We supply machine builders, who bolt small robot arms into guarded cells for bin picking and machine loading.
They want a table-top six-axis arm that arrives ready to plug in and takes their own tooling.

1. Payload 7 kg, gripper included, with its centre up to 50 mm in front of the tool flange. Reach 900 mm from the first axis to the wrist centre.
2. Every joint turns at 250°/s or more. A half turn of the base joint, stretched out and fully loaded, takes under 1 s. Positions repeat within ±0.05 mm.
3. Bins stand on both sides, so the base joint sweeps at least 300°.
4. Tool flange to ISO 9409-1-31.5-4-M5.
5. Customers' tables have four M10 threads on a 160 mm square and two 6 mm pins, 176 mm apart and 68 mm behind centre. The base, plugged in, stays within 240 mm wide and 420 mm deep, cable bend excluded.
6. It runs from our present cabinet: six 200 V servo drives, 24 V for brakes, 5 V for encoders. The supply ends in a 75-contact hood, size 10B.
7. At least eight 24 V signals and two air lines are available near the wrist. Nothing may hang along the arm before that point and snag in a bin.
8. Include a small air gripper for parts about 30 mm wide and up to 0.3 kg.
9. If power or air fails, the arm stays where it is and the part stays held. No homing afterwards. Any battery is changed from outside.
10. IP65.
11. At most 50 kg with gripper.
12. 1,000 arms a year, at a works cost under €6,000 each without the cabinet.
13. We have milling, turning, gear cutting, sheet metal, welding, plating, painting, printing and assembly. Foundries, die casters, forges, extruders, plastics and rubber moulders, board assemblers and drive catalogues are within reach.

## Design

**What the stretched arm asks of each joint**

1. I set J2 340 above the foot and 30 forward of J1, with an upper arm of 440 and a forearm of 430 offset by 35. Reach is 30 + 440 + √(430² + 35²) = 901 mm. The load's centre then lies 86 + 50 = 136 from the wrist centre. Link weights are my estimates, to be checked on the scales.

| Joint | Worst need | Drive gives |
|---|---|---|
| J1 | speeds up about 15 kg·m² | 280 Nm peak |
| J2 | 7 × 9.81 × 1.007 = 69 Nm, plus about 105 own weight | 222 Nm continuous |
| J3 | 7 × 9.81 × 0.567 = 39 Nm, plus about 28 own weight | 71 Nm |
| J4, J5 | 7 × 9.81 × 0.136 = 9.3 Nm, plus a little own weight | 17 and 16.8 Nm |
| J6 | 3.4 Nm with the load 50 off its axis | 7 Nm |

J3 has the least in hand.

**Six drives at catalogue prices**

2. A chain of hollow joint modules with frameless motors would look slimmer, but each module is a special. The cost aim decides for bought 200 V servos with standard flanges (two have short shafts, made to order), each with a spring brake and absolute encoder, and bought strain wave units with crossed roller bearings. The cell is guarded, so torque sensors would earn nothing. These reducers are chosen for low backlash, which the ±0.05 mm needs.

3. Ratios follow speed. J2 at 100:1 and 4,800 rpm gives 288°/s, the slowest joint. J1 has a 25:40 belt and 50:1, so 6,000 rpm gives 450°/s.

**Where the motors go when cables need the middle**

4. J1: a motor on the axis would block the cable way. It stands upright 75.3 behind the axis, inside the rear of the base, and drives a hollow size 32 unit by belt. This keeps the base 196 wide.

5. J2: the shoulder has only 30 between its floor and the saddle's underside, and the 1 kW motor is 80 square. It therefore lies on the axis in the upper arm's barrel. A belt-driven hollow unit, at 55 % efficiency, would give 3.18 × 100 × 0.55 = 175 Nm, barely the 174 needed. The direct unit, at 70 %, gives 222.

6. J3: a motor on the axis would either fill the 52 bore through which the harness enters the elbow, or stand some 75 out beyond the right cover. It sits 125 lower in the upper arm, with a 1:1 belt.

7. Wrist: driving J5 and J6 from the elbow needs two concentric shafts through J4, whose bore is 21 and already holds the harness. I put the J5 motor across the forearm and the J6 motor in the wrist body. That costs J3 about 9.81 × (0.97 × 0.32 + 0.85 × 0.42) = 6.5 Nm.

**Forks: drive on the right, cables on the left**

8. J2, J3 and J5 sit in forks. The reducer on the right locates the link. On the left a hollow trunnion runs in a thin ball bearing (6822, 6814, 6810) that floats 1 mm, so the two sides don't fight. J1, J4 and J6 rely on their crossed rollers. At rest J1 sees about 185 Nm of tilt, or 1.7 kN across its 112 race, and more when it swings; the supplier's moment rating must confirm this.

9. The small output circles of J3 and J5 carry high torque. Their class 12.9 screws bear on steel rings, and two dowels back up the friction. J3's eight M6 at about 14.4 kN hold 8 × 14.4 × 0.135 × 20 = 311 Nm against a 170 peak. J5's six M4 at 6.25 kN hold 68 against 44.

**A harness that twists but never hangs out**

10. One harness rises through J1, loops in the left cheek for J2, and passes J3's trunnion and J4's hollow shaft. The left cheek is deeper for that loop. Free twisting lengths are 183, 87 and 243 at J1, J3 and J4. J1 gives 170/0.183 = 930° per metre and J3, from mid-travel, 85/0.087 = 980. Hence thin screened pairs rated for 1,000, and loose single wires for the rest. That leaves only 2 % in hand at J3, so the pairs' life there is to be tested. At J5 the leads coil round a drum and only bend.

11. Nine signals and two air tubes end on top of the forearm. From there two hoses, about 630 long, loop on to the gripper.

**Bodies, skins and water**

12. Six links are A356 sand castings with cores, walls mostly 5 to 7. Pressure dies for six hollow bodies are hard to repay at 1,000 a year, and solid cores couldn't leave them. Milling from billet wastes most of the metal. Taken as a 136 × 112 box with 5.5 walls, the upper arm's waist sees about 5 MPa at J2's 430 Nm peak, so castable walls decide.

13. Seven moulded ABS covers close the openings to drives and cables. Steel limiters under the screws set the foam gaskets from 2 to 1.3, so the plastic isn't crushed. Joints have lip seals and O-rings, and a nitrile lip shuts the J1 seam.

**Stopping, holding and waking up**

14. J1 travels ±170°. Two steel blocks meet on a polyurethane buffer at 171°. Peak torque puts 280/0.08 = 3.5 kN on 12 × 20 mm, or 15 MPa. Bumpers catch J2 at 111.5° and −103°, and J3 at 51.5° and −123°. They take a slow overrun, not a crash at full speed. Nor can the J1 stop absorb the stretched arm at full speed, ½ × 15 × 7.85² = 460 J; the controller's limits must act first. In case they fail, J1 to J3 need stops that hold the arm at full load and speed before it can be released. This need is missed, and the model doesn't have such stops. At J1 a nose bends at 2,100 Nm while the drive may still push with 280, so even a stop that yields at constant force must give 460/(2,100 − 280) = 0.25 rad, or 14.5°. At both ends together that may cost 29 of the 40° by which J1's sweep exceeds the brief's 300°. Still to be worked out are a J1 stop that yields so evenly in the room there, and the energy, stroke and seats of those at J2 and J3.

15. A lithium cell behind a small rear hatch keeps the encoders' count. A capacitor on the encoder board is to bridge the change; its time is to be tested.

16. The gripper is shut by a spring at 33 N and opened by air. Its fingers stand 24 apart shut and 34 open. At a friction of 0.15 it holds 2 × 0.15 × 33 = 9.9 N against a 2.9 N part.

**Making**

- Links: cast, heat treated, milled, painted. Each fork's second side is bored from a zero probed in the first.
- Covers, board carrier, acetal cable liners and stop buffer: injection moulded.
- Foam and silicone gaskets: die cut.
- Plates, brackets and clamp rings: laser cut, bent where needed, zinc plated.
- Pulleys, trunnions, J6 adapter and tool flange: turned, then milled or drilled.
- Stop blocks, gripper stem and fingers: laser cut, then milled, bent or drilled.
- J1 seam seal and encoder board: from a rubber moulder and a board assembler.
- Bought: motors, reducers, bearings, belts, shaft seals, connectors, gripper unit.

**Assembly and service**

1. Build belt motors with plates and pulleys on the bench.
2. Fit the J1 reducer from above, its belt and motor from below, then the stop and shoulder.
3. Lower the upper arm between the cheeks. Fit reducer from the right, motor and trunnion from the left.
4. Fit elbow, J4 drive, forearm, wrist, J6 and tool flange.
5. Draw in the harness, tie it at each joint and fit the earth screws.
6. Close plates and covers, then test earth, brakes and leaks.

Belt motors sit on slotted plates for tensioning. The J3, J4 and J5 motors are reached behind covers; the J2 motor comes out on the left, after its trunnion. With one of these motors out, or its belt slack, no brake holds the joint and the arm can drop on the fitter. So the tooling comes off first. For J2 and J3, the link beyond the joint is then hung in a round sling, pulled taut by a hoist straight above it. A sling for 1 t, against an arm of 43 kg, is to come with every arm but isn't in the parts list yet, and the manual must show where it goes for each of the two. A sling can't keep the forearm from turning about J4, and the wrist is too short for one. So for J4 and J5 the forearm is first set level and the wrist straight down, where it can't drop. To change the J4 belt, the forearm's wiring is first drawn back into the elbow.

**Check against the brief**

- Payload: not shown yet. J3 needs about 67 of 71 Nm, on estimated weights and before the heat under closed covers. The links must be weighed and the motor's rating in there worked out; if it falls short, a slower J3 belt ratio can trade some of the 420°/s for torque. Then to be tested.
- Reach: met, 901 mm.
- Joint speed: met, 288°/s at the slowest.
- Half turn: 280/15 = 18.7 rad/s², so 2√(3.14/18.7) = 0.82 s; to be tested.
- Repeatability: to be tested.
- Sweep: 340° with the present J1 stop; that the stronger one leaves 300° is to be checked.
- Tool flange: met, four M5 on 31.5, with a 40 boss and a 20 recess. Table holes: met, four of 11 on a 160 square. Pins: rightly placed, 176 apart and 68 behind centre, but both holes are round and reamed to 6, which leaves no room for scatter in the pins' spacing. One must become a slot along their line.
- Base: met, 196 wide and about 371 deep with plug.
- Cabinet connection: the plug is met, size 10B with 59 of its 75 contacts used. Whether the present drives read these encoders and give J2 its 5.2 A, and three times that for seconds, must be checked against their data.
- Signals and air: met, nine and two, inside the arm as far as the forearm. The gripper, while fitted, uses both air lines.
- Gripper: met for parts between 24 and 34 mm wide; the grip holds 0.3 kg at rest. Missed in the fastest stretched swing, where 0.3 × 7.85² × 1.23 = 23 N pulls along the fingers against 9.9 N; this stays open. The fingers need pads with more friction or notches that fit the part, which aren't in the model yet. Until then, swings with a part must be slower, at a speed to be tested.
- Power or air loss: a brake on every motor, which at J1 and J3 to J5 acts through the belt, and a spring grip; to be tested.
- No homing: met by the backed-up encoders while the cell lasts; its life is to be worked out from the current they draw. Battery from outside: met.
- IP65: to be tested.
- Mass: 42.9 kg estimated with gripper; to be weighed.
- Volume: processes suit 1,000 a year.
- Cost: not costed, so €6,000 isn't shown; quotes for bought parts and castings, and our own hours, must be summed before release. Catalogue drives, sand castings and repeated brackets serve it.

Trade-offs I accept:
- J4 to J6 have software limits only.
- The J1 motor is reached from below, so the arm must come off its table, and changing the J1 stop means lifting the shoulder off.
- Thick bosses in the castings may hide voids, so the first ones are X-rayed.

design.py (build123d, millimetres) builds the pieces and their assembly, and ends with product, the parts list, where each made piece names the folder of its shop programs. Part 1 of 4:

FILE: design.py
"""Six-axis industrial arm, 7 kg at 900 mm. In each link's own frame x points right, y forward and z up, with the upper arm upright and the forearm level."""
import math
from bisect import bisect
from collections import namedtuple
from functools import cache
from itertools import accumulate

from build123d import *


def ring(pcd, count, first=0.0, about=(0, 0)):
    """A bolt circle: count holes from the angle first, or holes at the angles listed."""
    angles = [first + 360 * k / count for k in range(count)] if isinstance(count, int) else count
    return [(about[0] + pcd / 2 * math.cos(math.radians(a)), about[1] + pcd / 2 * math.sin(math.radians(a))) for a in angles]


def pairs(*points, about=0):
    """Each point and its mirror image in the first coordinate."""
    return [(about + way * u, v) for u, v in points for way in (-1, 1)]


def grid(du, dv, about=(0, 0)):
    return [(about[0] + a * du / 2, about[1] + b * dv / 2) for a, b in ((-1, -1), (1, -1), (1, 1), (-1, 1))]


# ---- Axes
J2_HEIGHT, J2_FORWARD, ARM_LENGTH = 340, 30, 440
J4_OFFSET, FOREARM_LENGTH, FLANGE_FACE = 35, 430, 86
POSE = {"J1": 18, "J2": 18, "J3": 39, "J4": 62, "J5": 57, "J6": 0}
RANGE = {"J1": (-170, 170), "J2": (-75, 110), "J3": (-120, 50), "J4": (-160, 160), "J5": (-120, 120), "J6": (-360, 360)}  # the controller's limits
AXIS, J2_AT, J3_AT, J4_AT = (0, 0), (J2_FORWARD, J2_HEIGHT), (0, ARM_LENGTH), (0, J4_OFFSET)

# ---- General
STOCK, DRAFT, LEAD_IN = 2, 1.5, 0.5  # machining stock on castings, degrees of draft, chamfer on seats
PLAY, PRESS = 0.04, 0.02  # on the diameter: clearance off a pilot; interference in a bearing, and play round it
EDGE_BREAK = 0.3  # on cut edges that a hand meets; on the castings it is milled but isn't drawn
COVER_WALL, SEAM = 2.5, 0.5
GASKET, GASKET_GAP = 1.0, 0.8  # soft silicone under the steel plates, free and squeezed
FOAM, FOAM_GAP, FOAM_MARGIN = 2.0, 1.3, 1.2  # self-adhesive closed-cell EPDM under the covers: free, squeezed, wider than the rim by
# Each screw of the covers and the rear plate clamps a steel compression limiter, which sets the gasket's squeeze. At 0.6 Nm on M3 and 1.5 Nm on M4 it puts under 140 MPa on the casting
LIMITER, LIMITER_LENGTH = {3: (3.2, 4.5), 4: (4.3, 6)}, 4  # bore and outside, by thread; the shortest
LIMITER_BITE, LIMITER_DRAFT = 0.08, 0.6
CAP_DEPTH = 6  # sealing end caps, each in an H8 bore
O_CORD, O_GROOVE_DEPTH, O_GROOVE_WIDTH = 1.5, 1.2, 2.1
PITCH = {2.5: 0.45, 3: 0.5, 4: 0.7, 5: 0.8, 6: 1.0, 10: 1.0, 16: 1.5}  # M10 and M16 are fine threads
CLEAR = {2.5: 2.9, 3: 3.4, 4: 4.5, 5: 5.5, 6: 6.6, 10: 11}
HEAD = {2.5: 4.5, 3: 5.5, 4: 7, 5: 8.5, 6: 10, 10: 16}
BUTTON = {3: (5.7, 1.65, 2), 4: (7.6, 2.2, 2.5), 5: (9.5, 2.75, 3)}
WASHER = {3: (3.2, 7, 0.5), 4: (4.3, 9, 0.8), 5: (5.3, 10, 1), 10: (10.5, 20, 2)}

# ---- Bought drive units
# Flanges, pilots and keyed shafts of the motors are standard, but the 750 W and 400 W shafts are ordered short
Motor = namedtuple("Motor", "square flange stator brake length cap pilot pcd m holes shaft reach sockets")
M1000 = Motor(80, 9, 80, 108, 132, 46, 70, 90, 6, 4, 19, 35, "rear")
M750 = Motor(80, 9, 68, 96, 120, 46, 70, 90, 6, 4, 19, 22, "side")
M400 = Motor(60, 7, 66, 94, 116, 46, 50, 70, 4, 4, 14, 20, "rear")
M200 = Motor(60, 7, 48, 76, 98, 46, 50, 70, 4, 4, 14, 30, "rear")
M150 = Motor(40, 5, 58, 84, 104, 36, 30, 46, 4, 2, 8, 25, "side")
M100 = Motor(40, 5, 46, 72, 92, 36, 30, 46, 4, 2, 8, 25, "leads")
MOTOR_PILOT, SHAFT_SHOULDER, END_GAP = 2.5, 3, 0.5  # a shaft ends short of its hub, so that the end screw clamps the hub to the shoulder
# By shaft diameter: DIN 6885 key (width, length, depth in the shaft and in the hub); the end screw and its washer
ShaftEnd = namedtuple("ShaftEnd", "key length seat way m screw washer_d washer_t")
SHAFT_END = {8: ShaftEnd(3, 8, 1.8, 1.4, 3, 6, 12, 1), 14: ShaftEnd(5, 14, 3, 2.3, 5, 10, 20, 1.5), 19: ShaftEnd(6, 16, 3.5, 2.8, 5, 10, 25, 2)}
Hat = namedtuple("Hat", "d case_pcd case_m case_n out_d out_pcd out_m out_n boss flange length wave shaft bore shaft_m o_ring")
HAT32 = Hat(142, 132, 5, 12, 115, 100, 5, [90 * k + a for k in range(4) for a in (-22.5, 0, 22.5)], 16, 20, 42, 80, 45, 36, 3, 108)
HAT20 = Hat(90, 84, 3, 12, 75, 62, 4, 8, 14, 17, 36, 50, 30, 21, 2.5, 68)
Cup = namedtuple("Cup", "d case_pcd case_m case_n out_d out_pcd out_m out_n body_d body flange wave shaft o_ring")
CUP25 = Cup(107, 96, 4, 10, 64, 40, 6, 8, 86, 34, 8, 61, 14, 54)
CUP17 = Cup(79, 71, 3, 8, 44, 27, 4, 6, 63, 20, 17, 42, 8, 36)
CUP14 = Cup(73, 65, 3, 6, 54, 47, 3, 6, 56, 26, 8, 35, 8, 20)
J2_PORT, J6_PORT = 30, 14  # ways to the end screws of the two wave generators that sit on their motors
INPUT_SEAL = {2: (32, 42, 4), 6: (14, 20, 3)}  # hub, outside and width of the shaft seals that shut the grease of those two units off from their motors
# The outputs of J3 and J5 are pinned by two dowels (diameter, length, depth in the unit, circle), and their class 12.9 screws (15.6 and 4.5 Nm) bear on a steel ring (outside, bore, thickness)
# Friction then carries 310 and 68 Nm, and the dowels alone 300 and 97 Nm, against peaks of 170 and 44
DOWELS = {CUP25: (5, 16, 8, 46), CUP17: (5, 10, 5.5, 28)}
DOWEL_SLOT = 5.6  # in the link, one dowel has a reamed hole and the other a radial slot of this length, which takes up the scatter of their distance
CLAMP_RING = {CUP25: (51, 28, 3), CUP17: (35, 18, 1.5)}
CUP_DISC, SHAFT_TAP, BORE_LEAD = 6, 7, 1
Bearing = namedtuple("Bearing", "bore d width")
B6822, B6814, B6810 = Bearing(110, 140, 16), Bearing(70, 90, 10), Bearing(50, 65, 7)

# ---- Belts (HTD 5M and 3M)
Belt = namedtuple("Belt", "pitch motor_teeth teeth centres width back cord face")
J1_BELT = Belt(5, 25, 40, 75.3, 12, 1.6, 0.57, 14)
J3_BELT = Belt(5, 20, 20, 125, 9, 1.6, 0.57, 11)
J4_BELT = Belt(3, 44, 44, 54, 6, 1.2, 0.38, 7)
J5_BELT = Belt(3, 24, 24, 114, 6, 1.2, 0.38, 7)
HTD_GROOVE, HTD_FLANK = {5: (2.16, 1.56, 0.5), 3: (1.28, 0.91, 0.3)}, 7  # HTD pulley groove by pitch (JB/T 7512.2): depth, root radius, tip radius; degrees by which each flank flares
PULLEY_FLANGE, PULLEY_RIM, PULLEY_WEB = 1, 2.5, 3
Pulley = namedtuple("Pulley", "belt teeth bore hub_d hub hollow", defaults=(None,))  # keyed, or screwed by its web to the end of that unit's hollow shaft
J1_MOTOR_PULLEY, J1_PULLEY = Pulley(J1_BELT, J1_BELT.motor_teeth, M750.shaft, 32, 4.5), Pulley(J1_BELT, J1_BELT.teeth, HAT32.shaft, 54, 5, HAT32)
J4_MOTOR_PULLEY, J4_PULLEY = Pulley(J4_BELT, J4_BELT.motor_teeth, M200.shaft, 25, 19.5), Pulley(J4_BELT, J4_BELT.teeth, HAT20.shaft, 38, 5, HAT20)
J5_MOTOR_PULLEY, J5_PULLEY = Pulley(J5_BELT, J5_BELT.motor_teeth, M150.shaft, 18, 14.5), Pulley(J5_BELT, J5_BELT.teeth, CUP17.shaft, 18, 4)
J3_PULLEY = Pulley(J3_BELT, J3_BELT.teeth, M400.shaft, 25, 5.5)

# ---- Cable brackets: sheet, the tongue's width, from the holes to its back, its length, and whether it ends in a cross bar
Bracket = namedtuple("Bracket", "t width back height tee")
AXIS_BRACKET, BASE_BRACKET, TEE_BRACKET = Bracket(2, 10, 15, 20, False), Bracket(3, 18, 66, 35, False), Bracket(2, 10, 10, 17, True)
ELBOW_BRACKET, ROOT_BRACKET, HOSE_BRACKET = Bracket(2, 10, 10, 38, False), Bracket(2, 10, 17, 70, False), Bracket(2, 10, 10, 30, True)
BRACKET_PITCH, BRACKET_EDGE = 9, 4.5

# ---- Bumpers of J2 and J3, each in a cast pocket or on a plinth: x, y and z of its seat, and its tilt to the rear
# The links meet them at J2 = 111.5 and -103, J3 = 51.5 and -123
BUMPER_D, BUMPER_H, BUMPER_GRIP, BUMPER_BOSS = 20, 8, 3, 8
J2_BUMPERS = [(way * x, y, z, tilt) for x, y, z, tilt in ((30, 70, 248.5, -11), (15, -74, 249.5, 10)) for way in (-1, 1)]
J3_BUMPERS = [(0, 40.5, 344, -51), (0, -21, 355, 30)]
GAUGE_D, GAUGE_DEPTH = 3, 3  # a pair of holes across each of J2 to J6 takes the pins of a mastering gauge when the axis is at zero
J2_GAUGE, J3_GAUGE, J3_GAUGE_TILT = 6, 15, 7  # how far the pairs lie below their axes

# ---- Skins. A row: place along the link; left, right; low, widest line, high; fullness to the left, to the right, across; fullness of the low half if it differs
BOX_ROWS = ((-157, -72, 72, 5, 98, 180, 3.6, 3.6, 3.2, 2.7), (-100, -74, 74, 4, 98, 182, 3.6, 3.6, 3.2, 2.7), (-30, -76, 76, 3, 98, 184, 3.6, 3.6, 3.2, 2.7))
CHEEK_ROWS = ((200, -84, 84, -28, 3, 34, 3, 3, 2, 0), (212, -99, 99, -38, 9, 56, 4, 4, 2, 0), (228, -112, 109, -46, 16, 78, 5, 6, 2, 0), (250, -125, 118, -52, 23, 98, 6, 9, 2, 0),
              (285, -139, 125, -55, 28, 111, 7, 10, 2, 0), (320, -148, 129, -56, 30, 116, 7, 12, 2, 0), (J2_HEIGHT, -152, 131, -56, 30, 116, 7, 12, 2, 0))
ARM_ROWS = ((30, -68, 68, -74, 0, 74, 7, 7, 4, 0), (55, -68, 68, -66, 0, 66, 6, 6, 3.6, 0), (90, -68, 68, -59, 0, 59, 5, 5, 3.3, 0), (150, -69, 68, -56, 0, 56, 5, 5, 3.2, 0),
            (200, -75, 75, -56, 0, 56, 5.5, 5.5, 3.1, 0), (250, -87, 86, -58, 0, 58, 6, 7, 3, 0), (305, -100, 98, -61, 0, 61, 7, 9, 2.7, 0),
            (360, -114, 109, -64, 0, 64, 8, 12, 2.4, 0), (410, -127, 116, -66, 0, 66, 10, 14, 2.1, 0), (ARM_LENGTH, -133, 119, -66, 0, 66, 12, 15, 2, 0))
HEAD_ROWS = ((-54, -46, 46, -10, 20, 34, 4, 4, 4, 2), (-51, -50, 50, -14, 28, 70, 4.5, 4.5, 5, 2), (-46, -53, 53, -17, 33, 104, 4.5, 4.5, 7, 2), (-37, -55, 55, -19, 35, 122, 4.5, 4.5, 8, 2),
             (-20, -56, 56, -21, 35, 128, 4.5, 4.5, 8, 2), (0, -57.5, 57.5, -22.5, 35, 130, 4.5, 4.5, 8, 2), (60, -56, 56, -21, 35, 128.5, 4.5, 4.5, 8, 2), (110, -55, 55, -20, 35, 127, 4.5, 4.5, 7, 2),
             (135, -54, 54, -19, 35, 119, 3.6, 3.6, 4.5, 2), (152, -53.5, 53.5, -18.5, 35, 101, 2.6, 2.6, 2.8, 2), (170, -53, 53, -18, 35, 88, 2, 2, 2, 2))
FOREARM_ROWS = ((-262, -53, 53, -53, 0, 53, 2, 2, 2, 0), (-235, -55, 55, -53, 0, 53, 2.3, 2.3, 2.2, 0), (-200, -64, 66, -52, 0, 52, 3.2, 3.2, 2.6, 0), (-150, -74, 81, -51, 0, 51, 5, 5, 2.8, 0),
                (-100, -77, 86, -51, 0, 51, 6, 6, 2.6, 0), (0, -79, 88, -51, 0, 51, 8, 8, 2, 0))
TAIL_ROWS = ((-70, -22, 20, -20, 0, 20, 3, 3, 2.3, 0), (-68, -28, 26, -27, 0, 27, 4, 4, 2.3, 0), (-61, -33, 32, -32, 0, 32, 4.5, 4.5, 2.3, 0), (-40, -35, 33, -35, 0, 35, 4.5, 4.5, 2.3, 0), (-15, -36, 35, -39, 0, 39, 4.5, 4.5, 2.3, 0))
Skin = namedtuple("Skin", "rows along barrel taper", defaults=(False, 0))
BOX, CHEEKS, ARM, ELBOW_HEAD, FOREARM, TAIL = Skin(BOX_ROWS, "Y"), Skin(CHEEK_ROWS, "Z", True, 1), Skin(ARM_ROWS, "Z", True), Skin(HEAD_ROWS, "Y"), Skin(FOREARM_ROWS, "Y", True), Skin(TAIL_ROWS, "Y")

# ---- Covers: the skin beyond a seam plane, between two places along the link. A screw: its place, the level of its head, the way its scoop opens (None: a round well)
Cover = namedtuple("Cover", "skin side seam span m screws boss", defaults=(12,))  # boss: the width of the casting's boss under each screw
CHEEK_SEAM, FAR = 102, 600
CHEEK_HEADS = CHEEK_SEAM + LIMITER_LENGTH
# The upper screws stand far enough from the J2 bores for the gasket to pass inside them on 3 mm of seat
CHEEK_SCREWS = tuple((place, CHEEK_HEADS, way) for place, way in (((92.5, 385.5), 36), ((-32.5, 385.5), 144), ((98, 290), 0), ((-41, 290), 180)))
LEFT_CHEEK = Cover(CHEEKS, "-X", -CHEEK_SEAM, (224, FAR), 3, (*CHEEK_SCREWS, ((29, 233), CHEEK_HEADS, None)))  # the lowest screw of each cheek
RIGHT_CHEEK = Cover(CHEEKS, "+X", CHEEK_SEAM, (228, FAR), 3, (*CHEEK_SCREWS, ((24, 237), CHEEK_HEADS, None)))
ARM_SCREWS = (((58, 455), 96, 15), ((-58, 455), 96, 165), ((55, 363), 90, 0), ((-55, 363), 90, 180))
LEFT_ARM = Cover(ARM, "-X", -84, (270, FAR), 4, (*ARM_SCREWS, ((0, 278), 88, None)))
RIGHT_ARM = Cover(ARM, "+X", 80, (260, FAR), 4, (*ARM_SCREWS, ((0, 268), 84, None)))
ELBOW_CAP = Cover(ELBOW_HEAD, "+Z", 86, (-FAR, 140), 3, tuple((place, 90, 180 * (place[0] < 0)) for place in pairs((49, -28), (50, 44), (47.5, 115))), 10)
FOREARM_SCREWS = ((-35, 43.5, 90), (-100, 43.5, 90), (-165, 36, 90))  # and a front pair, which on the right stands clear of the reducer
LEFT_FOREARM, RIGHT_FOREARM = (Cover(FOREARM, side, seam, (-185, FAR), 3, tuple(((y, way * z), abs(seam) + LIMITER_LENGTH, way * angle) for y, z, angle in ((front, front, 45), *FOREARM_SCREWS) for way in (-1, 1)), 10)
                               for side, seam, front in (("-X", -53, 31), ("+X", 51, 32.5)))

# ---- Base and J1
BASE_R, BASE_TOP_R, BASE_TOP, BASE_WALL, BOX_BLEND = 93, 96, 191, 7, 8
FOOT, FOOT_R, FOOT_H, ANCHOR_SEAT = 196, 30, 17, 13
ANCHORS = grid(160, 160)
ANCHOR_LENGTH = 25
FOOT_PINS = pairs((88, -68))
REAR, PLATE_T = -154, 4
PLATE_IN = REAR - GASKET_GAP
PLATE_OUT = PLATE_IN - PLATE_T
PLATE_SCREWS = pairs((31, 171), (65.5, 102), (50, 33))
PLATE_BOSS = 13
SOCKET_AT, SOCKET_WINDOW = (0, 135), (66, 35)  # heavy-duty connector, size 10B
SOCKET_SCREWS = grid(83, 32, SOCKET_AT)
SOCKET_H, HOOD_END, GLAND_END = 27, 87, 112
GLAND_THREAD, GLAND_ACROSS, GLAND_BORE, GLAND_GRIP = 32, 36, 25, 12  # M32x1.5 gland that clamps up to 25, on a rubber insert with two holes
SUPPLY_CABLES = ((-4.5, 13), (7, 8))  # place in the gland and diameter of the motor cable and the signal cable
HATCH_AT, HATCH, HATCH_T, HATCH_WINDOW = (0, 44), (75, 39), 1.5, (53, 18)
HATCH_SCREWS, CARRIER_SCREWS = grid(63, 28, HATCH_AT), pairs((21.5, 70))
AIR_INLETS = [(52, 104), (56, 123)]
EARTH_AT, BASE_EARTH_AT, BASE_EARTH_SEAT = (-51, 80), (-56, 66), -122  # on the rear plate, and on a boss of the casting
BATTERY, BATTERY_FROM, BOARD, BOARD_AT, BOARD_RISE = (17, 33.5), -7.5, (80, 34, 1.6), (0, 95), 7
BOARD_HOLES = grid(72, 26)
FLOOR_SEAT, FLOOR_T, FLOOR_D, FLOOR_TAB, FLOOR_RIM = 6, 2, 178, (104, -127), 9
FLOOR_SCREWS = ring(169, (0, 60, 120, 180, 225, 315)) + pairs((38, -122.5))
BASE_BRACKET_AT, BASE_BRACKET_SEAT = 73, 12
J1_FACE, DECK, DECK_D, DECK_UNDER = 208, 178, 178, 158
J1_LEDGE = J1_FACE - HAT32.boss - HAT32.flange
J1_MOTOR_AT, J1_MOTOR_FACE, J1_PLATE_T, J1_BELT_AT = (0, -J1_BELT.centres), 129, 6, 144.5
J1_PLATE_SCREWS, SLIDE = grid(88, 34, (0, -4)), 4
# Two like stop blocks are let into the front of the deck and the rear of the shoulder. The upper one's nose lies flat on the buffer round the lower one's at STOP_ANGLE either way.
# The drive's peak torque puts 15 MPa on the buffer. A nose bends at 26 kN (2100 Nm), before its pocket gives at 35 kN
STOP_R, STOP_T, STOP_BAR, STOP_ROUND, STOP_PLAY, STOP_PITCH = 80, 12, (52, 16), 5.5, 0.2, 38
STOP_ANGLE, STOP_HEIGHT, STOP_ROOT, STOP_TIP, STOP_FILLET, BUFFER_SIDE = 171, 21, 11, 5, 2, 1.5
STOP_SINK, STOP_BOSS = 6, 35  # depth of the screws' heads in the bar, and of the metal behind the pocket's mouth
STOP_POCKET = (STOP_BAR[0] + STOP_PLAY, STOP_T + 2 * STOP_PLAY)

# ---- Shoulder and J2
SKIRT_FOOT, SKIRT_TOP, SKIRT_TOP_R, SKIRT_RECESS, SKIRT_MARK, SHOULDER_WALL = 193, 272, 88, 200, -98.5, 6
SADDLE, SADDLE_R, SADDLE_PORT, SHOULDER_FLOOR, SHOULDER_HOLE = 252, 20, 112, 216, 72
BARREL_R, BARREL_END, CHEEK_IN, CHEEK_WEB = 82, 70, 72, 84
CHEEK_BLEND, ARM_BLEND = 8, 12  # where the cheeks leave the skirt, and the upper arm its barrel
J2_FACE, J2_MOTOR_FACE = 66, 58
J2_LEDGE = J2_FACE + HAT32.boss
SADDLE_BRACKET_AT, SHOULDER_EARTH_AT = (10, 257), (-14, 258)
SKIRT_GROOVE, LIP_PRELOAD = (181, 187, 3), 0.5  # the J1 seam seal's groove (inside, outside, depth), and how far the base's rim bends its lip
PLUG_AT, PLUG_ANGLE, PLUG_HEAD = (44, 0), 10, (14, 3)  # it opens into the barrel, for the leak test; no grease way leads on to the J2 reducer
PLUG_LENGTH, PLUG_BOSS = 8, 20

# ---- Trunnions: bearing, shaft seal (outside, width), bore, level of the seat in the inner link and of the bearing's inner face, screws
# The reducer alone locates each link. The far bearing is pressed on its trunnion and floats in the fork, and the trunnion centres itself in it before its screws are tightened
Trunnion = namedtuple("Trunnion", "bearing seal bore seat inner lip pcd m angles bracket drum", defaults=(None, 0))
J2_TRUNNION = Trunnion(B6822, (130, 8), 90, -65.5, -83, 3, 100, 4, (11, 169, 191, 259, 281, 349), 90)
J3_TRUNNION = Trunnion(B6814, (78, 5), 52, -57, -70.5, 3, 61, 4, (0, 60, 120, 180, 240, 300))
J5_TRUNNION = Trunnion(B6810, (58, 4), 36, -33.5, -46, 2, 42, 3, (45, 135, 225, 315), drum=19.5)
# The J5 trunnion ends in a drum for the wrist's leads, which come out through a notch in it and are tied through two holes in its wall; its screws lie sunk beside them
DRUM_D, DRUM_BORE, DRUM_NOTCH, DRUM_TIE, DRUM_SINK = 26, 21, (4.5, 10), (2.5, 6.5, 7), (6, 3.2)  # notch: from the axis, deep; tie holes: across, from the end, apart; counterbores: across, deep
TRUNNION_PLAY, BEARING_FLOAT, TRUNNION_GROOVE = 0.15, 1, 1.2  # off the pilot; beside the outer ring; from the pilot's end to its O-ring groove

# ---- Upper arm and J3
ARM_WALL, EAR_IN, J3_LEDGE, EAR_WEB = 5.5, 63, 71, -76
J3_BOSS = J3_TRUNNION.inner - B6814.width
FORK_FLOOR, FORK_R = [(-90, 308), (-31, 354), (10, 368), (22, 368), (90, 284)], 16
J3_FACE = J3_LEDGE - CUP25.body
J3_MOTOR_AT, J3_PLATE, J3_PLATE_T, J3_BELT_AT = (0, ARM_LENGTH - J3_BELT.centres), (88, 60), 4, 86
J3_PLATE_SCREWS = grid(76, 24, J3_MOTOR_AT)

# ---- Elbow and J4
ELBOW_R, ELBOW_END, ELBOW_WALL, ELBOW_WEB, NOSE = 65, 61.5, 5, 28, 168
ELBOW_BRACKET_AT = (-3, 0)  # on the web, inside the clamp ring, so that the harness twists freely right through the trunnion
J4_FACE, J4_BULKHEAD = 184, 133
J4_LEDGE = J4_FACE - HAT20.boss - HAT20.flange
J4_MOTOR_AT, J4_MOTOR_FACE, J4_BELT_AT = (0, J4_OFFSET + J4_BELT.centres), 94, 121
J4_SHELF, J4_BRACKET_T, J4_PLATE, J4_PLATE_T, J4_FOOT_END = 47, 4, (84, 60), 6, 10
J4_BRACKET_SCREWS, J4_TEE_AT, ELBOW_EARTH_AT = grid(67.2, 22, (0, 72)), (15, 20), (-38, 29)  # the earth screw stands beside the motor, open from above
J4_PLATE_SCREWS = pairs((35.5, 93), (35.5, 107))  # above the cap's seam, where a key reaches them while the belt is pulled tight

# ---- Forearm and J5
ROOT, ROOT_WEB, FOREARM_WALL, SLOT_HALF, SLOT_END, SLOT_PORT, ROOT_HOLE = -260, -238, 5, 39.5, -80, 72, 44
SLOT_WALL, SLOT_HOLE = 9, 69  # the fork's floor, and the way through the shoulder on which its cap stops
ROOT_RECESS, J5_FACE = J4_FACE - FOREARM_LENGTH - 3, RIGHT_FOREARM.seam - CUP17.body
J5_MOTOR_AT, J5_PLATE, J5_PLATE_T, J5_BELT_AT = (-J5_BELT.centres, 0), (44, 66), 4, 73
J5_PLATE_SCREWS, ROOT_BRACKET_AT, J5_TEE_AT, FOREARM_EARTH_AT = grid(20, 56, J5_MOTOR_AT), ring(56, 1, 292.5)[0], (-48, 7), (-72, -32)
USER_PAD, USER_SOCKET_AT, AIR_OUTLETS, HOSE_BRACKET_AT = 49, (0, -200), [(-10, -154), (-10, -136)], (11, -131)

# ---- Wrist and J6
WRIST_R, WRIST_END, WRIST_NOSE_D, WRIST_NOSE, WRIST_BORE, WRIST_WEB = 48, 38, 74, 36, 56, 26
J6_FACE, J6_MOTOR_FACE, ADAPTER_D, SPIGOT = 75, 33, 76, 1.5
J6_BACK = J6_FACE - CUP14.body - CUP14.flange
FLANGE_D, FLANGE_DISC = 58, 6
TOOL_BOSS, TOOL_RECESS, TOOL_RECESS_DEPTH, TOOL_PCD, TOOL_PIN = 40, 20, 6, 31.5, 5  # ISO 9409-1-31.5-4-M5
TOOL_SCREWS, TOOL_PIN_AT = ring(TOOL_PCD, 4, 45), (TOOL_PCD / 2, 0)
J1_SLEEVE, J4_SLEEVE, SLEEVE_FLANGE = (34, 30, 80, SHOULDER_HOLE + 4), (20, 17.6, 72, ROOT_HOLE + 4), 2.5  # outside, bore, length, flange
SLEEVE_PLAY, SLEEVE_DRAFT = 0.25, 0.6
SLEEVE_ROOT, SLEEVE_MOUTH, GATE_FLAT = 1, 3, 1  # radii at the flange's root and round the mouth; depth of the flat that keeps the gate's vestige off the link

# ---- Gripper
STEM_T, STEM_BEND, STEM_BACK, STEM_LENGTH, STEM_W = 10, 15, 42, 180, 46
GRIPPER, GRIPPER_AT, JAW, JAW_AT, JAW_STROKE = (40, 26, 60), 140, (8, 10, 18), 8, 5
FINGER = (12, 52, 5)

# ---- Machined features. Each lies on a side; places are the two other coordinates, levels the coordinate along that side's axis
Seat = namedtuple("Seat", "name side at d floor top lead", defaults=(None,))  # a bore or round face; lead: the level of its chamfered mouth
Back = namedtuple("Back", "name side at d floor top through")  # cut behind a wall, through a hole in it or from beside it
Sunk = namedtuple("Sunk", "name side at d floor top through end")  # a bore deep in a fork, with a lead-in, and a smaller one through its floor as far as end
Groove = namedtuple("Groove", "name side at inner outer floor top")  # a ring groove in a face
Flat = namedtuple("Flat", "name side box floor top r")
Ends = namedtuple("Ends", "name side box floor top r")  # the two ends of a bar, milled to that box with round corners
Slot = namedtuple("Slot", "name side at d length angle floor top")  # a short slot for a dowel of that diameter
Holes = namedtuple("Holes", "name side points d top depth kind", defaults=("tap",))
Slant = namedtuple("Slant", "angle seat")  # a seat that is turned about x
Jig = namedtuple("Jig", "place d depth kind")  # a hole drilled in a jig, down the z of its place
WAY = {"+X": Vector(1, 0, 0), "-X": Vector(-1, 0, 0), "+Y": Vector(0, 1, 0), "-Y": Vector(0, -1, 0), "+Z": Vector(0, 0, 1), "-Z": Vector(0, 0, -1)}


def sign(side):
    return 1 if side[0] == "+" else -1


def spot(side, place, level):
    k = "XYZ".index(side[-1])
    return Vector(*place[:k], level, *place[k:])


def on(side, place, level, angle=0):
    """A location whose z looks to that side, and whose x lies at that angle among the two other coordinates."""
    return Plane(spot(side, place, level), spot(side, ring(2, 1, angle)[0], 0), WAY[side]).location


def rod(axis, place, d, a, b):
    return Solid.make_cylinder(d / 2, abs(b - a), Plane(on("+" + axis[-1], place, min(a, b), 50)))


def cone(side, place, d, level, length, angle):
    """From d at that level toward the side, widening by the angle."""
    return Solid.make_cone(d / 2, d / 2 + length * math.tan(math.radians(angle)), length, Plane(on(side, place, level, 50)))


def outline(axis, box, level, r=0):
    u0, v0, u1, v1 = box
    face = Face(Wire.make_polygon([spot(axis, p, level) for p in ((u0, v0), (u1, v0), (u1, v1), (u0, v1))]))
    return face.fillet_2d(r, face.vertices()) if r else face


def block(axis, box, a, b, r=0):
    return Solid.extrude(outline(axis, box, a, r), spot(axis, AXIS, b - a))


def wedge(axis, box, a, b, r=0, draft=DRAFT):
    """A block with draft, which narrows from level a to level b."""
    less = abs(b - a) * math.tan(math.radians(draft))
    small = (box[0] + less, box[1] + less, box[2] - less, box[3] - less)
    return Solid.make_loft([outline(axis, box, a, r).outer_wire(), outline(axis, small, b, r and max(r - less, 0.5)).outer_wire()], True)


def around(place, size):
    return (place[0] - size[0] / 2, place[1] - size[1] / 2, place[0] + size[0] / 2, place[1] + size[1] / 2)


def prism(axis, points, a, b):
    return Solid.extrude(Face(Wire.make_polygon([spot(axis, p, a) for p in points])), spot(axis, AXIS, b - a))


def half_section(profile):
    """The sketch of a turned piece, from (radius, z) corners."""
    return Face(Wire.make_polygon([(r, 0, z) for r, z in profile]))


def hole(d, depth, kind, above=0.5):
    """A drilled, tapped or reamed hole down from the origin, with the drill's point."""
    steps = [(d / 2, above), (d / 2, -depth)]
    if kind == "tap":
        core = (d - PITCH[d]) / 2
        steps += [(core, -depth), (core, -depth - 2 * PITCH[d])]
    elif kind == "ream":
        steps += [(d / 2 - 0.1, -depth), (d / 2 - 0.1, -depth - 1)]
    return Solid.revolve(half_section([(0, above), *steps, (0, steps[-1][1] - 0.6 * steps[-1][0])]), 360, Axis.Z)


def lead_in(bore, mouth):
    return cone(bore.side, bore.at, bore.d - 2 * LEAD_IN, mouth - 2 * sign(bore.side) * LEAD_IN, 2 * LEAD_IN + 0.1, 45)


def machine(features):
    """Takes the features off the part that is being built: faces and bores one by one, then all holes."""
    holes = []
    for f in features:
        if isinstance(f, Jig):
            holes.append(f.place * hole(f.d, f.depth, f.kind, 1.5))
        elif isinstance(f, Holes):
            holes += [on(f.side, p, f.top) * hole(f.d, f.depth, f.kind) for p in f.points]
        elif isinstance(f, Flat):
            add(block(f.side, f.box, f.floor, f.top, f.r), mode=Mode.SUBTRACT)
        elif isinstance(f, Slot):
            with BuildSketch(on(f.side, f.at, f.floor, f.angle)) as plan:
                SlotOverall(f.length, f.d)
            extrude(plan.sketch, abs(f.top - f.floor), mode=Mode.SUBTRACT)
        elif isinstance(f, Slant):
            add(Rot(f.angle, 0, 0) * rod(f.seat.side, f.seat.at, f.seat.d, f.seat.floor, f.seat.top), mode=Mode.SUBTRACT)
        elif isinstance(f, Groove):
            add(rod(f.side, f.at, f.outer, f.floor, f.top) - rod(f.side, f.at, f.inner, f.floor, f.top), mode=Mode.SUBTRACT)
        elif isinstance(f, Ends):
            add(block(f.side, around(AXIS, (FAR, FAR)), f.floor, f.top) - block(f.side, f.box, f.floor, f.top, f.r), mode=Mode.SUBTRACT)
        else:
            add(rod(f.side, f.at, f.d, f.floor, f.top), mode=Mode.SUBTRACT)
            if isinstance(f, Sunk):
                add([rod(f.side, f.at, f.through, f.end, f.floor), lead_in(f, f.top)], mode=Mode.SUBTRACT)
            elif isinstance(f, Seat) and f.lead is not None:
                add(lead_in(f, f.lead), mode=Mode.SUBTRACT)
    if holes:
        add(holes, mode=Mode.SUBTRACT)


# ---- Lofted skins
def quarter(p, q, count=9):
    """Points on u^p + v^q = 1 from (1, 0) to (0, 1), closer together where it turns."""
    rays = [(abs(math.cos(k * math.pi / 360)), math.sin(k * math.pi / 360)) for k in range(181)]
    fine = []
    for c, s in rays:
        r = 1 / max(c, s)
        for _ in range(8):
            r -= ((r * c) ** p + (r * s) ** q - 1) * r / (p * (r * c) ** p + q * (r * s) ** q)
        fine.append((r * c, r * s))
    turn = [math.atan2(q * v ** (q - 1), p * u ** (p - 1)) for u, v in fine]
    run = [0, *accumulate(math.dist(fine[k], fine[k + 1]) + 0.3 * abs(turn[k + 1] - turn[k]) for k in range(180))]
    points = []
    for k in range(1, count):
        i = bisect(run, s := run[-1] * k / count) - 1
        t = (s - run[i]) / (run[i + 1] - run[i])
        points.append(tuple(a + (b - a) * t for a, b in zip(fine[i], fine[i + 1])))
    return [(1, 0), *points, (0, 1)]


def section(row, along, lean=0.0, centre=None):
    """A row's closed outline. lean draws it in toward the ends of x, about the barrel's centre where there is one: draft for a pull along x."""
    s, x0, x1, low, mid, high, left, right, across, under = row
    points = []
    for x, p, v, back in ((x1, right, high, True), (x1, right, low, False), (x0, left, low, True), (x0, left, high, False)):
        arc = quarter(under, under) if under and v == low else quarter(p, across)
        for a, b in (arc[::-1] if back else arc)[:-1]:
            shrink = 1 - lean * abs(x * a)
            points.append(spot(along, (x * a, mid + (v - mid) * b * shrink), s if centre is None or s < centre else centre + (s - centre) * shrink))
    return Wire([Edge.make_spline(points, periodic=True, parameters=list(range(len(points) + 1)))])


def even(rows):
    """Rows at even steps, on curves that pass through the given ones without overshoot."""
    steps = [math.hypot(b[0] - a[0], max(abs(v - u) for u, v in zip(a[1:6], b[1:6]))) for a, b in zip(rows, rows[1:])]
    rates = [[(v - u) / h for u, v in zip(a, b)] for a, b, h in zip(rows, rows[1:], steps)]
    slopes = [rates[0], *([2 * p * q / (p + q) if p * q > 0 else 0 for p, q in zip(a, b)] for a, b in zip(rates, rates[1:])), rates[-1]]
    out, count = [], min(3 * len(rows), 36)
    for i in range(count):
        s, k = i * sum(steps) / (count - 1), 0
        while k < len(steps) - 1 and s > steps[k]:
            s, k = s - steps[k], k + 1
        t, h = s / steps[k], steps[k]
        out.append([(1 + 2 * t) * (1 - t) ** 2 * a + t * (1 - t) ** 2 * h * p + t * t * (3 - 2 * t) * b + t * t * (t - 1) * h * q for a, b, p, q in zip(rows[k], rows[k + 1], slopes[k], slopes[k + 1])])
    return out


def inset(rows, wall):
    """The rows of the room that lies a wall inside."""
    out = []
    for k, row in enumerate(rows):
        a, b = rows[max(k - 1, 0)], rows[min(k + 1, len(rows) - 1)]
        slope = {i: way * (b[i] - a[i]) / (b[0] - a[0]) for i, way in ((1, -1), (2, 1), (3, -1), (5, 1))}
        steep = max(slope.values(), key=abs)
        shift = wall * steep / math.hypot(1, steep) if abs(steep) > 0.5 else 0
        new = [row[0] + shift, *row[1:]]
        for i, way in ((1, -1), (2, 1), (3, -1), (5, 1)):
            new[i] -= way * (wall * math.hypot(1, slope[i]) - shift * slope[i])
        out.append(new)
    return out


@cache
def body(skin, wall=0.0):
    """A link's outer body or, with a wall, the room in it. A barrel end is round about x through the last row."""
    rows = inset(skin.rows, wall)
    s, x0, x1, low, mid, high, left, right, *rest = rows[-1]
    if skin.barrel:
        for angle in (15, 30, 42, 54, 64, 73, 80, 86):
            c, rise = math.cos(math.radians(angle)), math.sin(math.radians(angle))
            rows.append([s + (high - mid) * rise, x0 * c ** (2 / left), x1 * c ** (2 / right), mid + (low - mid) * c, mid, mid + (high - mid) * c, left, right, *rest])
    lean = math.tan(math.radians(skin.taper)) / (high - mid)
    *rows, last = even(rows)
    return Solid.make_loft([*(section(row, skin.along, lean, s if skin.barrel else None) for row in rows), section(last, skin.along, lean)])


# ---- Covers and their seats
def cover_box(cover, less=0.0):
    """What the cover spans, seen from its side."""
    a, b = max(cover.span[0] + less, cover.skin.rows[0][0] - 20), min(cover.span[1] - less, cover.skin.rows[-1][0] + 100)
    low, high = min(r[3] for r in cover.skin.rows) - 20, max(r[5] for r in cover.skin.rows) + 20
    if cover.side == "+Z":
        return (-80, a, 80, b)
    return (low, a, high, b) if cover.skin.along == "Z" else (a, low, b, high)


def cover_rim(cover):
    return cover.seam + sign(cover.side) * FOAM_GAP


def cover_screws(cover):
    return [place for place, _, _ in cover.screws]


@cache
def cover_outside(cover):
    """The cover as a solid, with the scoops for its screws."""
    way, rim, well = sign(cover.side), cover_rim(cover), HEAD[cover.m] + 1.5
    with BuildPart() as part:
        add(body(cover.skin))
        add(wedge(cover.side, cover_box(cover, SEAM), rim, rim + way * 60), mode=Mode.INTERSECT)
        scoop = wedge("Z", (-well / 2, -well / 2, 20, well / 2), 0, 50, well / 2 - 0.5, -DRAFT)
        add([cone(cover.side, place, well, way * head, 50, DRAFT) if angle is None else on(cover.side, place, way * head, angle) * scoop for place, head, angle in cover.screws], mode=Mode.SUBTRACT)
    return part.part


@cache
def cover_inside(cover, less=0.0, past=1):
    """The room in the cover, round its screw bosses; it runs so far past the rim."""
    way, wall, boss = sign(cover.side), COVER_WALL + less, HEAD[cover.m] + 4.5 + 2 * less
    start = cover_rim(cover) - way * past
    with BuildPart() as part:
        add(body(cover.skin, wall))
        add(wedge(cover.side, cover_box(cover, SEAM + wall), start, start + way * 60), mode=Mode.INTERSECT)
        lug = wedge("Z", (-boss / 2, -boss / 2, 20, boss / 2), 0, 60, boss / 2 - 0.5, -DRAFT)
        add([on(cover.side, place, start - way, 270 if angle is None else angle) * lug for place, _, angle in cover.screws], mode=Mode.SUBTRACT)
    return part.part


@cache
def cover_room(cover):
    """The inside as it is moulded: a tall end wall meets the skin in a radius of half the wall."""
    if cover.skin.along == "Z":
        return cover_inside(cover)
    with BuildPart() as part:
        add(cover_inside(cover))
        end, level = min(cover.span, key=abs), abs(cover_rim(cover))
        fillet([e for e in part.edges() if abs((e @ 0.5).Y - end) < 2 * COVER_WALL and (e @ 0.5).dot(WAY[cover.side]) > level], COVER_WALL / 2)
    return part.part


def cover_holes(cover):
    """The seats of the compression limiters, whose knurl bites at the narrow end."""
    rim = cover_rim(cover)
    return [cone(cover.side, place, LIMITER[cover.m][1] - LIMITER_BITE, rim, head - abs(rim), LIMITER_DRAFT) for place, head, _ in cover.screws]


@cache
def shell(cover):
    with BuildPart() as part:
        add(cover_outside(cover))
        add(cover_room(cover), mode=Mode.SUBTRACT)
        add(cover_holes(cover), mode=Mode.SUBTRACT)
    return part.part


def rim_outline(cover, shape):
    return shape.faces().filter_by(Plane(on(cover.side, AXIS, 0))).sort_by(SortBy.AREA)[-1].outer_wire()


def rim_gasket(cover):
    """It is stuck on the casting's seat under the cover's rim, and passes inside each screw."""
    notch = LIMITER[cover.m][1] + 0.4
    with BuildPart() as part:
        band = Face(rim_outline(cover, cover_outside(cover)), [rim_outline(cover, cover_inside(cover, FOAM_MARGIN, 0))])
        extrude(Pos(-FOAM_GAP * WAY[cover.side]) * band, FOAM, dir=WAY[cover.side])
        slot = block("Z", (-notch / 2, -notch / 2, 20, notch / 2), -1, FOAM + 1, notch / 2 - 0.5)
        add([on(cover.side, place, cover.seam, 270 if angle is None else angle) * slot for place, _, angle in cover.screws], mode=Mode.SUBTRACT)
    return part.part


def cover_clearing(cover):
    """What the casting lacks of the skin, up to the stock on the cover's seat."""
    level = cover.seam + sign(cover.side) * STOCK
    return wedge(cover.side, cover_box(cover, STOCK), level, level + sign(cover.side) * 60)


def cover_lands(cover, wall):
    """What the casting keeps under a cover: a boss for each screw, and a sill where the cover ends."""
    way = sign(cover.side)
    end = min(cover.span, key=abs)
    box = list(cover_box(cover))
    k = 0 if cover.skin is FOREARM else 1
    box[k], box[k + 2] = end - wall - 1, end + wall + 1
    half = cover.boss / 2
    lug = block("Z", (-half, -half, 20, half), 0, 80, half - 0.5)
    return [block(cover.side, box, cover.seam - way * wall, cover.seam + way * 70), *(on(cover.side, place, cover.seam - way * 4 * cover.m, 270 if angle is None else angle) * lug for place, _, angle in cover.screws)]


def cover_seat(cover):
    return [Flat("cover seat", cover.side, cover_box(cover), cover.seam, cover.seam + sign(cover.side) * 60, 0), Holes("cover screws", cover.side, cover_screws(cover), cover.m, cover.seam, 2.5 * cover.m + 0.5)]


def case_holes(unit, about=AXIS):
    return ring(unit.case_pcd, unit.case_n, 180 / unit.case_n, about)


def output_holes(unit, about=AXIS):
    return ring(unit.out_pcd, unit.out_n, 0, about)


def dowel_holes(unit):
    return ring(DOWELS[unit][3], 2, 180 / unit.out_n)


def dowel_seats(name, unit, face, web):
    """In the link's web, which lies between those two levels."""
    size, (first, second) = DOWELS[unit][0], dowel_holes(unit)
    return [Holes(name + " hole", "+X", [first], size, face, face - web + STOCK + 1, "ream"), Slot(name + " slot", "+X", second, size, DOWEL_SLOT, 180 / unit.out_n, web - 0.5, face)]


def motor_holes(motor, about=AXIS):
    return ring(motor.pcd, motor.holes, 45, about)


def bracket_holes(place, angle):
    """The two screws of a cable bracket whose foot points along the angle."""
    return ring(BRACKET_PITCH, 2, angle + 90, place)


def trunnion_seat(t, face):
    return [Seat("trunnion pilot", "-X", AXIS, t.bearing.bore, t.seat, face, face), Holes("trunnion screws", "-X", ring(t.pcd, t.angles), t.m, t.seat, 10.5)]


def bearing_floor(t):
    return t.inner + BEARING_FLOAT


def seal_floor(t):
    return bearing_floor(t) + t.seal[1]


def bearing_seat(t, place, inner, mouth):
    return [Seat("bearing seat", "-X", place, t.bearing.d + PRESS, bearing_floor(t), mouth, mouth), Seat("seal seat", "-X", place, t.seal[0], seal_floor(t), bearing_floor(t), bearing_floor(t)),
            Seat("seal shoulder", "-X", place, t.seal[0] - 4, -inner + 1, seal_floor(t))]


def bumper_places(bumpers):
    return [Pos(x, y, z) * Rot(tilt, 0, 0) for x, y, z, tilt in bumpers]


def bumper_rods(bumpers, d, a, b):
    return [place * rod("Z", AXIS, d, a, b) for place in bumper_places(bumpers)]


def bumper_holes(bumpers):
    return [Jig(place, 4, BUMPER_BOSS + 2, "tap") for place in bumper_places(bumpers)]


def gauge_hole(place):
    return Jig(place, GAUGE_D, GAUGE_DEPTH, "drill")


def stop_seat(side, y, level):
    floor = level - sign(side) * STOP_BAR[1]
    return [Flat("stop block pocket", side, around((0, y), STOP_POCKET), floor, level, STOP_ROUND), Holes("stop block screws", side, pairs((STOP_PITCH / 2, y)), 6, floor, 12)]


# ---- Base
@cache
def base_body():
    with BuildPart() as part:
        with BuildSketch(Plane.YZ):
            with BuildLine():
                Polyline((BASE_TOP_R, BASE_TOP + STOCK), (0, BASE_TOP + STOCK), (0, -2 * BOX_BLEND), (BASE_R + 4, -2 * BOX_BLEND), (BASE_R + 4, FOOT_H))
                RadiusArc((BASE_R + 4, FOOT_H), (BASE_R, 42), 82)
                Line((BASE_R, 42), (BASE_R, 140))
                TangentArc((BASE_R, 140), (BASE_TOP_R, BASE_TOP + STOCK), tangent=(0, 1))
            make_face()
        revolve(axis=Axis.Z)
        add(body(BOX))
        fillet([e for e in part.edges().filter_by(GeomType.BSPLINE) if e.center().Y > -BASE_R - 5 and abs(e.center().X) > 1], BOX_BLEND)
        split(bisect_by=Plane.XY.offset(2))
        lean = FOOT / 2 * math.tan(math.radians(1.2))
        slab = prism("Y", [(0, -STOCK - lean), (FOOT / 2, -STOCK), (FOOT / 2, FOOT_H - lean), (0, FOOT_H - 0.2), (-FOOT / 2, FOOT_H - lean), (-FOOT / 2, -STOCK)], -FOOT, FOOT)
        for half, back, front, r in ((FOOT / 2, -FOOT / 2, FOOT / 2, FOOT_R), (FLOOR_TAB[0] / 2 + 4, FLOOR_TAB[1] - 4, 0, 14)):
            plan = prism("Z", [(0, back - lean), (half, back), (half, front), (0, front + lean), (-half, front), (-half, back)], -10, 30)
            add(slab & plan.fillet(r, [e for e in plan.edges().filter_by(Axis.Z) if abs(e.center().X) > 1]))
        add(wedge("Z", (-16, -113, 16, -101), 178, 200, 3, 3))  # J1 zero mark
    return part.part


@cache
def base_room():
    inner, shelf = BASE_R - BASE_WALL, J1_MOTOR_FACE + J1_PLATE_T
    mouth, bore = FLOOR_D / 2 - FLOOR_RIM, HAT32.out_d / 2 + 1.5 - STOCK
    with BuildPart() as part:
        add(body(Skin(((REAR - 25, *BOX_ROWS[0][1:]), *BOX_ROWS), "Y"), BASE_WALL))
        add(rod("Z", AXIS, 2 * BASE_TOP_R, DECK_UNDER - 1, BASE_TOP), mode=Mode.SUBTRACT)
        add([rod("Y", p, PLATE_BOSS, REAR - 2, REAR + 19) for p in PLATE_SCREWS], mode=Mode.SUBTRACT)
        revolve(half_section([(0, -25), (mouth, -25), (mouth, 16), (inner, 24), (inner, DECK_UNDER - 4), (inner - 4, DECK_UNDER), (bore, DECK_UNDER), (bore, J1_LEDGE + STOCK), (HAT32.d / 2 - STOCK, J1_LEDGE + STOCK),
                              (HAT32.d / 2 - STOCK, DECK + STOCK), (DECK_D / 2 - STOCK, DECK + STOCK), (DECK_D / 2 - STOCK, BASE_TOP + 25), (0, BASE_TOP + 25)]), Axis.Z)
        add([wedge("X", (FLOOR_TAB[1] + FLOOR_RIM - 1, -26, -40, 60), 0, way * (FLOOR_TAB[0] / 2 - FLOOR_RIM)) for way in (-1, 1)])  # way in for the J1 motor
        for way in (-1, 1):  # shelves for the motor plate
            add(prism("Y", [(way * x, z) for x, z in ((37, shelf - STOCK), (66, shelf - STOCK), (70, DECK_UNDER + 2), (61, DECK_UNDER + 2), (57, shelf + 11), (37, shelf + 11))], -29, 21), mode=Mode.SUBTRACT)
        add(block("Z", (-13, BASE_BRACKET_AT - 6, 13, BASE_R), BASE_BRACKET_SEAT - STOCK, BASE_BRACKET_SEAT + 11, 4), mode=Mode.SUBTRACT)
        add(block("Z", (-32, STOP_R - 11, 32, BASE_R), DECK - STOP_BOSS, DECK_UNDER + 1, 5), mode=Mode.SUBTRACT)  # under the stop block's pocket and its blind holes
        add(block("Y", around((BASE_EARTH_AT[0] - 5, BASE_EARTH_AT[1]), (20, 10)), BASE_EARTH_SEAT - STOCK, BASE_EARTH_SEAT + 12, 4.5), mode=Mode.SUBTRACT)  # earth boss
    return part.part

BASE_CUTS = [
    Flat("foot", "-Z", (-FOOT / 2 - 10, FLOOR_TAB[1] - 16, FOOT / 2 + 10, FOOT / 2 + 10), 0, -10, 0),
    Seat("floor plate recess", "-Z", AXIS, FLOOR_D + 1, FLOOR_SEAT, 0),
    Flat("floor plate tab", "-Z", (-FLOOR_TAB[0] / 2 - 0.5, FLOOR_TAB[1] - 0.5, FLOOR_TAB[0] / 2 + 0.5, -50), FLOOR_SEAT, 0, 10),
    Flat("bracket seat", "-Z", (-16, BASE_BRACKET_AT - 20, 16, BASE_BRACKET_AT + 8), BASE_BRACKET_SEAT, FLOOR_SEAT, 6),
    Flat("motor plate seat", "-Z", (-55, -38, 55, 32), J1_MOTOR_FACE + J1_PLATE_T, J1_MOTOR_FACE, 9),
    *(Back("anchor seat", "-Z", p, 80, ANCHOR_SEAT + 6, ANCHOR_SEAT, None) for p in grid(FOOT + 4, FOOT + 4)),
    Holes("floor plate screws", "-Z", FLOOR_SCREWS, 4, FLOOR_SEAT, 7),
    Holes("bracket screws", "-Z", bracket_holes((0, BASE_BRACKET_AT), 90), 3, BASE_BRACKET_SEAT, 8),
    Holes("anchor holes", "-Z", ANCHORS, CLEAR[10], 0, FOOT_H + 1, "drill"),
    Holes("locating pins", "-Z", FOOT_PINS, 6, 0, ANCHOR_SEAT + 1, "ream"),
    Seat("top rim", "+Z", AXIS, 2 * BASE_TOP_R + 4, BASE_TOP, BASE_TOP + 5),
    Seat("deck", "+Z", AXIS, DECK_D, DECK, BASE_TOP),
    Seat("reducer pilot", "+Z", AXIS, HAT32.d, J1_LEDGE, DECK, DECK),
    Seat("pulley way", "+Z", AXIS, HAT32.out_d + 3, DECK_UNDER - 2, J1_LEDGE),
    Holes("reducer screws", "+Z", case_holes(HAT32), 5, J1_LEDGE, 17),
    Holes("motor plate screws", "+Z", J1_PLATE_SCREWS, 5, J1_MOTOR_FACE + J1_PLATE_T + 11, 13),
    *stop_seat("+Z", STOP_R, DECK),
    Flat("rear face", "-Y", (-85, -8, 85, 193), REAR, REAR - 10, 0),
    *(Seat("limiter seat", "-Y", p, LIMITER[4][1], PLATE_IN + LIMITER_LENGTH, REAR) for p in PLATE_SCREWS),
    Seat("earth seat", "-Y", BASE_EARTH_AT, 13, BASE_EARTH_SEAT, BASE_EARTH_SEAT - STOCK - 1),
    Holes("rear plate screws", "-Y", PLATE_SCREWS, 4, PLATE_IN + LIMITER_LENGTH, 10),
    Holes("earth screw", "-Y", [BASE_EARTH_AT], 4, BASE_EARTH_SEAT, 7),
]


def casting(outside, room, cuts):
    with BuildPart() as part:
        add(outside)
        add(room, mode=Mode.SUBTRACT)
        machine(cuts)
    return part.part


def make_base():
    return casting(base_body(), base_room(), BASE_CUTS)


# ---- Shoulder
@cache
def shoulder_gap():
    """The room between the cheeks: a saddle with round corners that slopes down in front, and the barrel's sweep."""
    with BuildPart() as part:
        add(block("Y", (-CHEEK_IN, SADDLE, CHEEK_IN, 460), -110, 130, SADDLE_R))
        add(rod("X", J2_AT, 2 * BARREL_R + 10, -CHEEK_IN, CHEEK_IN))
        add(Pos(0, 63, SADDLE) * Rot(-38, 0, 0) * block("Y", (-CHEEK_IN, 0, CHEEK_IN, 90), -10, 70, 8))
        add(bumper_rods(J2_BUMPERS[:2], BUMPER_D + 1, -18, 0), mode=Mode.SUBTRACT)
        add(bumper_rods(J2_BUMPERS, BUMPER_D + 2, 0, 20))
    return part.part


def skirt():
    return Solid.revolve(Rot(0, 0, 90) * half_section([(0, SKIRT_FOOT - STOCK), (BASE_TOP_R, SKIRT_FOOT - STOCK), (SKIRT_TOP_R, SKIRT_TOP), (0, SKIRT_TOP)]), 360, Axis.Z)


def cheek_mark():
    return wedge("X", (-60.5, 328.5, -48, 352.5), 0, -83, 3)


@cache
def shoulder_skin():
    with BuildPart() as part:
        add(skirt())
        add(body(CHEEKS))
        flank = skirt().faces().filter_by(GeomType.CONE)[0]
        fillet([e for e in part.edges().filter_by(GeomType.BSPLINE) if flank.distance_to(e @ 0.5) < 0.01], CHEEK_BLEND)
        add(wedge("Y", (-15, 195, 15, 212), -88, SKIRT_MARK, 5, 8))  # J1 zero mark
        add(cheek_mark())  # lug for the J2 gauge
        add(wedge("Y", (-5, 195, 5, 216), 88, -SKIRT_MARK, 3, 8))  # front rib
    return part.part


@cache
def shoulder_room():
    roof, floor = SADDLE - SHOULDER_WALL, SHOULDER_FLOOR + STOCK
    with BuildPart() as part:
        add(body(CHEEKS, SHOULDER_WALL))
        add(block("Z", (-200, -200, 200, 200), 150, floor + 1), mode=Mode.SUBTRACT)
        add(block("Y", (-CHEEK_WEB - STOCK, roof, CHEEK_WEB - 4, 460), -110, 130, 3), mode=Mode.SUBTRACT)
        add([rod("X", J2_AT, 2 * BARREL_R - 8, -200, 200), block("Z", (-200, -200, 200, 200), 290, 460)], mode=Mode.SUBTRACT)
        for cover in (LEFT_CHEEK, RIGHT_CHEEK):
            add(cover_lands(cover, 4), mode=Mode.SUBTRACT)
        revolve(half_section([(0, 180), (DECK_D / 2 - STOCK, 180), (DECK_D / 2 - STOCK, SKIRT_RECESS - STOCK), (HAT32.out_d / 2 - STOCK, SKIRT_RECESS - STOCK), (HAT32.out_d / 2 - STOCK, J1_FACE - STOCK),
                              (SHOULDER_HOLE / 2 - STOCK, J1_FACE - STOCK), (SHOULDER_HOLE / 2 - STOCK, floor), (62, floor), (70, J1_FACE), (87.5, J1_FACE), (83, roof - 0.5),
                              (SADDLE_PORT / 2 - STOCK, roof - 0.5), (SADDLE_PORT / 2 - STOCK, SADDLE + 5), (0, SADDLE + 5)]), Axis.Z)
        add(Pos(0, 61, roof) * Rot(-38, 0, 0) * block("Y", (-CHEEK_IN - 7, 0, CHEEK_IN + 7, 60), -2, 70), mode=Mode.SUBTRACT)
        add(block("Z", (-32, -BASE_TOP_R, 32, 20 - STOP_R), J1_FACE - 1, SKIRT_RECESS + STOP_BAR[1] + 5, 5), mode=Mode.SUBTRACT)  # roof of the stop block's pocket
        add([rod("Z", p, 15, J1_FACE, SKIRT_RECESS + STOP_BOSS) for p in pairs((STOP_PITCH / 2, -STOP_R))], mode=Mode.SUBTRACT)
        add(bumper_rods(J2_BUMPERS, BUMPER_D + 9, -5, 6), mode=Mode.SUBTRACT)
        add(bumper_rods(J2_BUMPERS, 12, -BUMPER_BOSS, 0), mode=Mode.SUBTRACT)
        add([rod("X", J2_AT, J2_TRUNNION.seal[0] - 4 - 2 * STOCK, -60, -90), rod("X", J2_AT, HAT32.out_d + 3 - 2 * STOCK, 60, 90)])
        add([cone("-X", J2_AT, B6822.d - 2 * STOCK, bearing_floor(J2_TRUNNION) - STOCK, 44, -DRAFT), cone("+X", J2_AT, HAT32.d - 2 * STOCK, J2_LEDGE + STOCK, 44, -DRAFT)])
    return part.part


SHOULDER_CUTS = [
    Seat("skirt rim", "-Z", AXIS, 2 * BASE_TOP_R + 4, SKIRT_FOOT, SKIRT_FOOT - 5),
    Seat("skirt recess", "-Z", AXIS, DECK_D, SKIRT_RECESS, SKIRT_FOOT),
    Groove("seam seal groove", "-Z", AXIS, *SKIRT_GROOVE[:2], SKIRT_FOOT + SKIRT_GROOVE[2], SKIRT_FOOT),
    Seat("reducer pilot", "-Z", AXIS, HAT32.out_d, J1_FACE, SKIRT_RECESS, SKIRT_RECESS),
    Seat("cable way", "-Z", AXIS, SHOULDER_HOLE, SHOULDER_FLOOR + 3, J1_FACE),
    Seat("sleeve recess", "-Z", AXIS, J1_SLEEVE[3] + 0.5, J1_FACE + SLEEVE_FLANGE + SLEEVE_PLAY, J1_FACE),
    Back("screw seat", "-Z", AXIS, SADDLE_PORT, SHOULDER_FLOOR + 10, SHOULDER_FLOOR, SHOULDER_HOLE),
    Back("saddle port", "-Z", AXIS, SADDLE_PORT, SADDLE + 2, SADDLE - 8, SHOULDER_HOLE),
    Holes("reducer screws", "-Z", output_holes(HAT32), CLEAR[5], J1_FACE, 9, "drill"),
    *stop_seat("-Z", -STOP_R, SKIRT_RECESS),
    *cover_seat(RIGHT_CHEEK),
    Seat("reducer pilot", "+X", J2_AT, HAT32.d, J2_LEDGE, CHEEK_SEAM, CHEEK_SEAM),
    Seat("output way", "+X", J2_AT, HAT32.out_d + 3, CHEEK_IN - 1, J2_LEDGE),
    Holes("reducer screws", "+X", case_holes(HAT32, J2_AT), 5, J2_LEDGE, 12),
    *cover_seat(LEFT_CHEEK),
    *bearing_seat(J2_TRUNNION, J2_AT, CHEEK_IN, -CHEEK_SEAM),
    Flat("bracket and earth seat", "-X", (SHOULDER_EARTH_AT[0] - 10, SADDLE - 12, SADDLE_BRACKET_AT[0] + 15, SADDLE + 13), -CHEEK_WEB, -CHEEK_SEAM, 6),
    Holes("earth screw", "-X", [SHOULDER_EARTH_AT], 4, -CHEEK_WEB, 7),
    Holes("bracket screws", "-X", bracket_holes(SADDLE_BRACKET_AT, 90), 3, -CHEEK_WEB, 8),
    Holes("zero mark", "-Y", pairs((7, 204)), 4, SKIRT_MARK, 4, "drill"),
    *bumper_holes(J2_BUMPERS),
    gauge_hole(on("-Y", (-77.5, J2_HEIGHT - J2_GAUGE), -58.5)),
]


def make_shoulder():
    with BuildPart() as part:
        add(shoulder_skin())
        add([cover_clearing(LEFT_CHEEK), cover_clearing(RIGHT_CHEEK)], mode=Mode.SUBTRACT)
        add(shoulder_gap(), mode=Mode.SUBTRACT)
        add(shoulder_room(), mode=Mode.SUBTRACT)
        machine(SHOULDER_CUTS)
    return part.part


# ---- Upper arm
@cache
def arm_gap():
    """The elbow's room in the fork; its floor falls away to the front and the back."""
    with BuildPart() as part:
        add(prism("X", [*FORK_FLOOR, (90, 530), (-90, 530)], -EAR_IN, EAR_IN))
        fillet([e for e in part.edges() if abs(e.center().X) > EAR_IN - 1 and e.center().Z < 400], FORK_R)
        add(rod("X", J3_AT, 2 * ELBOW_R + 6, -EAR_IN, EAR_IN))
        add(bumper_rods(J3_BUMPERS, BUMPER_D + 2, 0, 20))
    return part.part


def plug_place():
    return Rot(PLUG_ANGLE, 0, 0) * on("-Y", PLUG_AT, PLUG_HEAD[1] - BARREL_R)


@cache
def arm_skin():
    with BuildPart() as part:
        reach = BARREL_END + 2 * ARM_BLEND
        add(rod("X", AXIS, 2 * BARREL_R, -reach, reach))
        add(body(ARM))
        fillet([e for e in part.edges().filter_by(GeomType.BSPLINE) if abs(math.hypot((e @ 0.5).Y, (e @ 0.5).Z) - BARREL_R) < 0.01], ARM_BLEND)
        add([rod("X", AXIS, 2 * (BARREL_R + ARM_BLEND), way * (BARREL_END + STOCK), way * reach) for way in (-1, 1)], mode=Mode.SUBTRACT)
        add(Rot(9, 0, 0) * wedge("Y", (-69.5, -12, -59, 12), -80, -84.2, 3, 12))  # lug for the J2 gauge
        add(wedge("Y", (-76, 414, -63.5, 432), -58, -69, 3, 5))  # lug for the J3 gauge
    return part.part
